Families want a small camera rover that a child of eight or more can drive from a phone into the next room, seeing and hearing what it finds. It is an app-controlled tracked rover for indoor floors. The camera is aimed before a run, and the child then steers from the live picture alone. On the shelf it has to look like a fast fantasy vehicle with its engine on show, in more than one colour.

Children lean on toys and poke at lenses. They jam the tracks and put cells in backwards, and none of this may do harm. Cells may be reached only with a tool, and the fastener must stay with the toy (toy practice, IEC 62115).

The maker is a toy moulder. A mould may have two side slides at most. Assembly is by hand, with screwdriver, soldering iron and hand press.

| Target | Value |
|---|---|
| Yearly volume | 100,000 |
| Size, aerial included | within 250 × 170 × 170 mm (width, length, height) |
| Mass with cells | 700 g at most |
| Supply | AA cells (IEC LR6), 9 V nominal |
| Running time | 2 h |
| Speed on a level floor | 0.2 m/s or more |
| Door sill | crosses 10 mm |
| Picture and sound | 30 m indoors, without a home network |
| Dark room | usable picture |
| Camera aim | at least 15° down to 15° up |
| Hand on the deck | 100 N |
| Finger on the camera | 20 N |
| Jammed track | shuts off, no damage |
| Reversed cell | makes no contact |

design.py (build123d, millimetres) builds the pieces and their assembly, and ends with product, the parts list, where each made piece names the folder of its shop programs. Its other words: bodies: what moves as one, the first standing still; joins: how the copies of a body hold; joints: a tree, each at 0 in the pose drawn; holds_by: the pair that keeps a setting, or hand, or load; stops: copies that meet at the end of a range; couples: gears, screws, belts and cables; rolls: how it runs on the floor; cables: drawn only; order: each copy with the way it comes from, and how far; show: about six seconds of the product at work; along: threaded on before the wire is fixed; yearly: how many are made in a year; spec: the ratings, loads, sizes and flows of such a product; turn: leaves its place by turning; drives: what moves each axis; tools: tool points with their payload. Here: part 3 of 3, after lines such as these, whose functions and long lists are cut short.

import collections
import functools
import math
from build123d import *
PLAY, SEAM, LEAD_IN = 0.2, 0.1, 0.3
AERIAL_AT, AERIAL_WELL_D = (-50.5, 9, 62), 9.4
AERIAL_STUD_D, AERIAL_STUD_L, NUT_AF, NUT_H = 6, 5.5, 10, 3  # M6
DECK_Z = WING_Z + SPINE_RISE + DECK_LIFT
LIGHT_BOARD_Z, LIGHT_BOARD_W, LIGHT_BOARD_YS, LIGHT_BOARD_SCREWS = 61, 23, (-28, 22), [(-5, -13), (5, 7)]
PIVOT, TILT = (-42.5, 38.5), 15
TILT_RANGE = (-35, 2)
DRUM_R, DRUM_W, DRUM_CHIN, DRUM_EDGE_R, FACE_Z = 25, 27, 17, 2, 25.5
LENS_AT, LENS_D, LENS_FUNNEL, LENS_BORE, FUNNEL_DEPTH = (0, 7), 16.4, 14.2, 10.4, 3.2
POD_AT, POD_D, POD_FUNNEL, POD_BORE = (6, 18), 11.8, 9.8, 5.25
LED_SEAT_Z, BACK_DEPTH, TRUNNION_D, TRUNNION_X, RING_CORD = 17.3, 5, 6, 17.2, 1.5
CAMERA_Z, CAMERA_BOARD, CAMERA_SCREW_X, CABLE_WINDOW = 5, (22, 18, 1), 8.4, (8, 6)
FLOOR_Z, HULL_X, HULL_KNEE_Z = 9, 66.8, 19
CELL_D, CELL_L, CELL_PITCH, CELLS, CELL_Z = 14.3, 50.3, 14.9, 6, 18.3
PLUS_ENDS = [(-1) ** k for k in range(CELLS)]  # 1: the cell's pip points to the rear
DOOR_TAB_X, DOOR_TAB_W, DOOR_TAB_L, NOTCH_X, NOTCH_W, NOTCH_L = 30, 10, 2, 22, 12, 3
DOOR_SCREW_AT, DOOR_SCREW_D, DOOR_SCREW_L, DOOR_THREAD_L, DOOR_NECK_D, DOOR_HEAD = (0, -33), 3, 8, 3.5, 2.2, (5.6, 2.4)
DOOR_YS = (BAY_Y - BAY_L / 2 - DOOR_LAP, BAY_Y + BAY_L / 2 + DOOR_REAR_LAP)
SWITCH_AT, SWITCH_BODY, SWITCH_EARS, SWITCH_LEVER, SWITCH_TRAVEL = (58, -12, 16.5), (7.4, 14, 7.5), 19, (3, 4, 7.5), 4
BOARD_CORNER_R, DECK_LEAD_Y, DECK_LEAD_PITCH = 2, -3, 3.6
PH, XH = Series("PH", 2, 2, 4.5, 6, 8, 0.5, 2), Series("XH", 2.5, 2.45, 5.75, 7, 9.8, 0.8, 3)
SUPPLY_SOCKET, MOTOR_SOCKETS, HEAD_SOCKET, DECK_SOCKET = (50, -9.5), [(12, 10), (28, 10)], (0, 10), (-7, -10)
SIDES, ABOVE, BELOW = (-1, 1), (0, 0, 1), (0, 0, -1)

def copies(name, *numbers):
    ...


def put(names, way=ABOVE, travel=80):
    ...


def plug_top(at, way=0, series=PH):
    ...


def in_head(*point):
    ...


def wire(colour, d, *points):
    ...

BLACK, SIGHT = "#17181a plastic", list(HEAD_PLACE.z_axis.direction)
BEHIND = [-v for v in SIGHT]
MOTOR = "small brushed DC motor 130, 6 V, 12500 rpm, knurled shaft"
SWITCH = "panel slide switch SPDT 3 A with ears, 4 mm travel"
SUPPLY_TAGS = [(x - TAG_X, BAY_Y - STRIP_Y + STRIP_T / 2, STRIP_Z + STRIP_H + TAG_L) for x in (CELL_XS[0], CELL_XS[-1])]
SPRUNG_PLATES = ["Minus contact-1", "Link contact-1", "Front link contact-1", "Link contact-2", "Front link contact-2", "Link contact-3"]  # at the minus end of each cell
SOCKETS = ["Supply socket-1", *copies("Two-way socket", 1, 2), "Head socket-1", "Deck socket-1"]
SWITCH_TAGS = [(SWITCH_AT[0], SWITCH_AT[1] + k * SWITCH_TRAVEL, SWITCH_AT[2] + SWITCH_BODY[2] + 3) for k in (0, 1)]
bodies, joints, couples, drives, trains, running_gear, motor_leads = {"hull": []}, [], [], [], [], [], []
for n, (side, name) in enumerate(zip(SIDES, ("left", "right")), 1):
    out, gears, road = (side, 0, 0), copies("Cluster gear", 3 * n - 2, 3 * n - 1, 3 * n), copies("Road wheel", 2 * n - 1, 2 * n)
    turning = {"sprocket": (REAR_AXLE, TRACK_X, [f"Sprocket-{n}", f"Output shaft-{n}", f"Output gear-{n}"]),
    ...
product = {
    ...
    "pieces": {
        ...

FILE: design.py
        "Motor shaft": {"bought": MOTOR, "material": "steel", "finish": "steel", "grams": 0.3},
        "Motor capacitor": {"bought": "axial ceramic capacitor 100 nF 50 V", "material": "ceramic", "finish": "#c9892b plastic", "grams": 0.1},
        "Shaft bush": {"bought": "sintered bronze bush 2.5 x 5 x 4", "material": "sintered bronze", "finish": "bronze", "grams": 0.4},
        "Gear pin": {"bought": "ISO2338 2.5x18"},
        "Cell": {"bought": "CELL AA", "grams": 23},
        "Switch body": {"bought": SWITCH, "material": "steel", "finish": "zinc steel", "grams": 2},
        "Switch lever": {"bought": SWITCH, "material": "pom", "finish": BLACK, "grams": 0.2},
        "Camera": {"bought": "USB board camera 640 x 480 with M8 lens and lamp pads, 3.3 V 0.3 W", "material": "glass epoxy board", "finish": "#24262c plastic", "grams": 4},
        "Night lamp": {"bought": "LED 5 infrared 850 nm, 1.5 V 50 mA, 0.075 W", "material": "epoxy", "finish": "clear", "grams": 0.3},
        "Microphone": {"bought": "electret microphone for board mounting, 6 x 5.2, 2 V", "material": "aluminium", "finish": "aluminium", "grams": 0.4},
        "Aerial": {"bought": "2.4 GHz rubber whip aerial, M6 stud, with 1.13 mm coaxial lead and U.FL plug", "material": "TPE", "finish": BLACK, "grams": 7,
                   "threads": [{"male": True, "d": AERIAL_STUD_D, "pitch": 1, "from": [0, 0, 0], "to": [0, 0, -AERIAL_STUD_L]}]},
        "Lock washer": {"bought": "serrated lock washer M6, DIN 6798 A, 6.4 x 11 x 0.7", "material": "spring steel", "finish": "zinc steel", "grams": 0.3},
        "Aerial nut": {"bought": "ISO4035 M6"},
        "Friction ring": {"bought": "ORING 6x1.5"},  # squeezed by a fifth, end-on
        **{f"{name} {kind}": {"bought": f"JST {series.name} {ways}-way {what}, {series.amps} A", "material": "PA66", "finish": "white plastic", "grams": 0.1 * ways}
           for name, ways, series in (("Supply", 2, XH), ("Two-way", 2, PH), ("Deck", 4, PH), ("Head", 6, PH)) for kind, what in (("socket", "top-entry header"), ("plug", "crimp housing"))},
        **{f"{name} screw": {"bought": "TAPPING 2.2x6.5"} for name in ("Lid", "Board", "Spine", "Nozzle", "Nose", "Switch")},
        "Door screw": {"bought": "captive pan-head screw M3 x 8, cross recess, necked, with 3.5 of thread", "material": "steel", "finish": "zinc steel", "grams": 0.6,
                       "threads": [{"male": True, "d": DOOR_SCREW_D, "pitch": 0.5, "from": [0, 0, DOOR_THREAD_L - DOOR_SCREW_L], "to": [0, 0, -DOOR_SCREW_L]}]},
        "Door insert": {"bought": "INSERT M3x4"},
        "Frame screw": {"bought": "TAPPING 2.2x9.5"}, "Head screw": {"bought": "TAPPING 2.2x16"},
        "Gearbox screw": {"bought": "TAPPING 2.9x9.5"}, "Shell screw": {"bought": "TAPPING 2.9x9.5"},
    },
    "bodies": {**bodies, "head": ["Head front-1", "Head back-1", "Camera-1", "Night lamp-1", *copies("Head screw", 1, 2), *copies("Friction ring", 1, 2)], "switch": ["Switch lever-1"]},
    "joins": [
        ["Lamp lens-1", "Left wing-1", "glue"], ["Lamp lens-2", "Right wing-1", "glue"], ["Light guide-1", "Spine-1", "glue"], ["Night lamp-1", "Head front-1", "glue"],
        ["Microphone-1", "Deck board-1", "solder"], ["Shaft bush-1", "Left frame-1", "press"], ["Shaft bush-2", "Right frame-1", "press"],
        *[[socket, "Main board-1", "solder"] for socket in SOCKETS],
        *[[f"{name} plug-{k}", f"{name} socket-{k}", "press"] for name, k in (("Supply", 1), ("Two-way", 1), ("Two-way", 2), ("Head", 1), ("Deck", 1))],  # friction locks
        *[[f"{hub}-{n}", f"Output shaft-{n}", "press"] for n in (1, 2) for hub in ("Output gear", "Sprocket")],
        *[[f"Motor pinion-{n}", f"Motor shaft-{n}", "press"] for n in (1, 2)],
        *[[f"Motor capacitor-{n}", f"Motor-{n}", "solder"] for n in (1, 2)],
        *[[f"Cell spring-{k}", plate, "solder"] for k, plate in enumerate(SPRUNG_PLATES, 1)],
        ["Door insert-1", "Hull-1", "press"],  # set in hot
    ],
    "joints": [
        *joints,
        {"name": "camera tilt", "type": "hinge", "on": "hull", "moves": "head", "at": [0, *PIVOT], "axis": [-1, 0, 0], "range": list(TILT_RANGE), "holds_by": ["Friction ring-1", "Nose-1"]},  # both rings rub, each on a cheek and a cradle
        {"name": "power", "type": "slide", "on": "hull", "moves": "switch", "at": list(SWITCH_AT), "axis": [0, 1, 0], "range": [0, SWITCH_TRAVEL], "holds_by": ["Switch lever-1", "Switch body-1"]},
    ],
    "stops": [{"joint": "camera tilt", "at": TILT_RANGE[0], "between": ["Head front-1", "Hull-1"]}, {"joint": "camera tilt", "at": TILT_RANGE[1], "between": ["Head front-1", "Nose-1"]}],
    "couples": couples,
    "drives": drives,
    "rolls": {"along": [0, -1, 0], "wheels": [[f"{name} {wheel}", bodies[f"{name} {wheel}"][0]] for name in ("left", "right") for wheel in ("front wheel", "middle wheel", "rear wheel")], "driven_by": "left front wheel"},
    "tools": [{"on": "Camera-1", "at": in_head(*LENS_AT, FACE_Z), "payload_kg": 0}],

    # 9 V rail, six AA cells, 0.7 A running and 1.8 A with both bridges at their limit: plus tag, slide switch, J1 (JST XH, 3 A), reverse diode, 2 A resettable fuse; minus tag straight to J1.
    #   Left and right motor (6 V, 6 ohm, 0.25 A running): the two bridges of a DRV8848 at two-thirds duty, through J2 and J3 and a pair of 26 AWG leads each.
    #   A sense resistor limits each bridge to 0.9 A; a 0.35 A resettable fuse in each motor's lead cuts off a stall within 20 s. A capacitor across its tags quenches the brushes.
    # 3.3 V rail, AP63203 step-down converter, 0.6 A: ESP32-S3-WROOM-1U Wi-Fi module, with the aerial's coaxial lead on the module's own U.FL socket.
    #   Camera (USB) and night lamp (transistor): J4 and a six-core lead with a loop for the tilt. Status LEDs and microphone: J5 and four leads to the deck board.
    #   The deck's leads and the aerial's lie in a loop, so that the shell can be lifted 60 mm to plug and unplug them.
    # The slide switch cuts everything; there are no brakes, encoders or fans.
    "cables": [
        wire("red", 1.3, (SUPPLY_TAGS[1], (1, 0, 0.2)), ((50, -19, 31.5), (1, 0.4, 0)), (SWITCH_TAGS[0], BELOW)),
        wire("red", 1.3, (SWITCH_TAGS[1], ABOVE), ((61, -13, 39), (0, -0.6, 1)), ((56, -23, 52), (-1, -0.2, 0)), (plug_top(SUPPLY_SOCKET, 1, XH), BELOW)),
        wire("black", 1.3, (SUPPLY_TAGS[0], (1, -0.5, 0.1)), ((0, -26, 31), (1, 0, 0)), ((30, -31, 33), (1, -0.1, 0.6)), ((43, -27, 51), (1, 0.6, 0.2)), (plug_top(SUPPLY_SOCKET, -1, XH), BELOW)),
        *motor_leads,
        wire("grey", 2, (plug_top(HEAD_SOCKET), ABOVE), ((0, -13, 53), (0, -1, 0)), ((0, -26, 44.5), (0, -1, -0.4)),
             (in_head(*LENS_AT, -BACK_DEPTH), SIGHT, "head"), (in_head(*LENS_AT, CAMERA_Z - 3), SIGHT, "head")),
        *[wire(colour, 0.6, (in_head(POD_AT[0] + way * 1.25, POD_AT[1], LED_SEAT_Z - 5), BEHIND, "head"),
               (in_head(POD_AT[0] + way * 1.25, LENS_AT[1] + 8, CAMERA_Z + CAMERA_BOARD[2]), BEHIND, "head")) for way, colour in ((-1, "red"), (1, "black"))],
        *[wire(colour, 0.8, (plug_top(DECK_SOCKET, way), ABOVE), ((-20, -25, 51 + way / 2), (-1, 0, 0)), ((-42, -16, 52 + way / 2), (0, 1, 0)),
               ((-20, DECK_LEAD_Y - 3, 52 + way / 2), (1, 0.1, 0)), ((-10, DECK_LEAD_Y - 1, 53 + way / 2), (1, 0.1, 0.3)), ((way * DECK_LEAD_PITCH / 2, DECK_LEAD_Y, LIGHT_BOARD_Z), ABOVE))
          for way, colour in ((-3, "yellow"), (-1, "green"), (1, "black"), (3, "red"))],
        wire("black", 1.13, ((*AERIAL_AT[:2], AERIAL_AT[2] - AERIAL_STUD_L), (0, -1, -0.6)), ((-57, -12, 48), (-0.1, -1, -0.2)), ((-44, -32, 45), (1, -0.1, 0)),
             ((-26, -24, 44), (0.2, 1, -0.1)), ((-33, -8, 40.3), (-0.4, 1, -0.1))),
    ],
    "order": [
        {"put": ["Hull-1"]},
        put("Door insert-1"),
        *[{"group": f"contact {k}", "steps": [{"put": [plate]}, put(f"Cell spring-{k}", (0, end, 0), 10)]} for k, (plate, end) in enumerate(zip(SPRUNG_PLATES, PLUS_ENDS), 1)],
        *[put(f"@contact {k}", BELOW, 30) for k in range(1, CELLS + 1)], put("End contact-1", BELOW, 30),
        put(["Switch body-1", "Switch lever-1"]), put(copies("Switch screw", 1, 2)),
        {"group": "gearbox", "steps": [{"put": ["Gear case-1"]}, *trains, put("Gear lid-1"), put(copies("Lid screw", 1, 2))]},
        put("@gearbox"), put(copies("Gearbox screw", 1, 2, 3, 4)),
        {"group": "board", "steps": [{"put": ["Main board-1"]}, put(SOCKETS)]},
        put("@board"), put(copies("Board screw", 1, 2)), put(["Supply plug-1", *copies("Two-way plug", 1, 2)]),
        *running_gear,
        {"group": "camera head", "steps": [
            {"put": ["Head front-1"]}, put("Night lamp-1", BEHIND, 30), put("Camera-1", BEHIND, 30), put("Head back-1", BEHIND, 30), put(copies("Head screw", 1, 2), BEHIND, 30),
            put("Friction ring-1", (-1, 0, 0), 10), put("Friction ring-2", (1, 0, 0), 10)]},
        put("@camera head"), put("Nose-1"), put(copies("Nose screw", 1, 2), BELOW, 50), put(["Head plug-1", "Deck plug-1"]),  # the deck's plug comes with the shell, held above the hull
        {"group": "shell", "steps": [
            {"put": ["Spine-1"]}, put("Nozzle-1", (0, 1, 0), 20), put("Nozzle screw-1", (0, -1, 0), 15), put("Light guide-1", BELOW, 30),
            {"group": "deck", "steps": [{"put": ["Deck board-1"]}, put("Microphone-1")]}, put("@deck", BELOW, 30), put(copies("Board screw", 3, 4), BELOW, 30),
            put(["Left wing-1", "Right wing-1"]), put(copies("Spine screw", 1, 2, 3, 4), BELOW, 40), put(copies("Lamp lens", 1, 2), (0, -1, 0), 15),
            put("Aerial-1"), put("Lock washer-1", BELOW, 40), put("Aerial nut-1", BELOW, 40)]},
        put("@shell"), put(copies("Shell screw", 1, 2, 3, 4), BELOW, 60),
        put(copies("Cell", 1, 2, 3, 4, 5, 6), BELOW, 30),
        {"put": ["Cell door-1"], "turn": {"at": [0, DOOR_YS[1] - PLAY, FLOOR_Z], "axis": [1, 0, 0], "angle": 10}, "path": [[0, -DOOR_TAB_L, 0], [0, 0, -20]]},
        put("Door screw-1", BELOW, 20),
    ],
    "show": [
        {"move": {"power": SWITCH_TRAVEL}, "seconds": 0.4}, {"light": True, "seconds": 0.4},
        {"move": {"left sprocket": 1080, "right sprocket": 1080}, "seconds": 2}, {"move": {"camera tilt": -30}, "seconds": 1}, {"move": {"camera tilt": 0}, "seconds": 0.8}, {"move": {"left sprocket": 0, "right sprocket": 0}, "seconds": 2},
    ],
    "spec": {"grams": 600, "volts": 9, "run_hours": 2,
             "loads": [{"on": "Spine-1", "newtons": 100, "way": list(BELOW), "at": [0, 0, DECK_Z]}, {"on": "Head front-1", "newtons": 20, "way": BEHIND, "at": in_head(LENS_AT[0], LENS_AT[1] - LENS_D / 2, FACE_Z)}]},
}
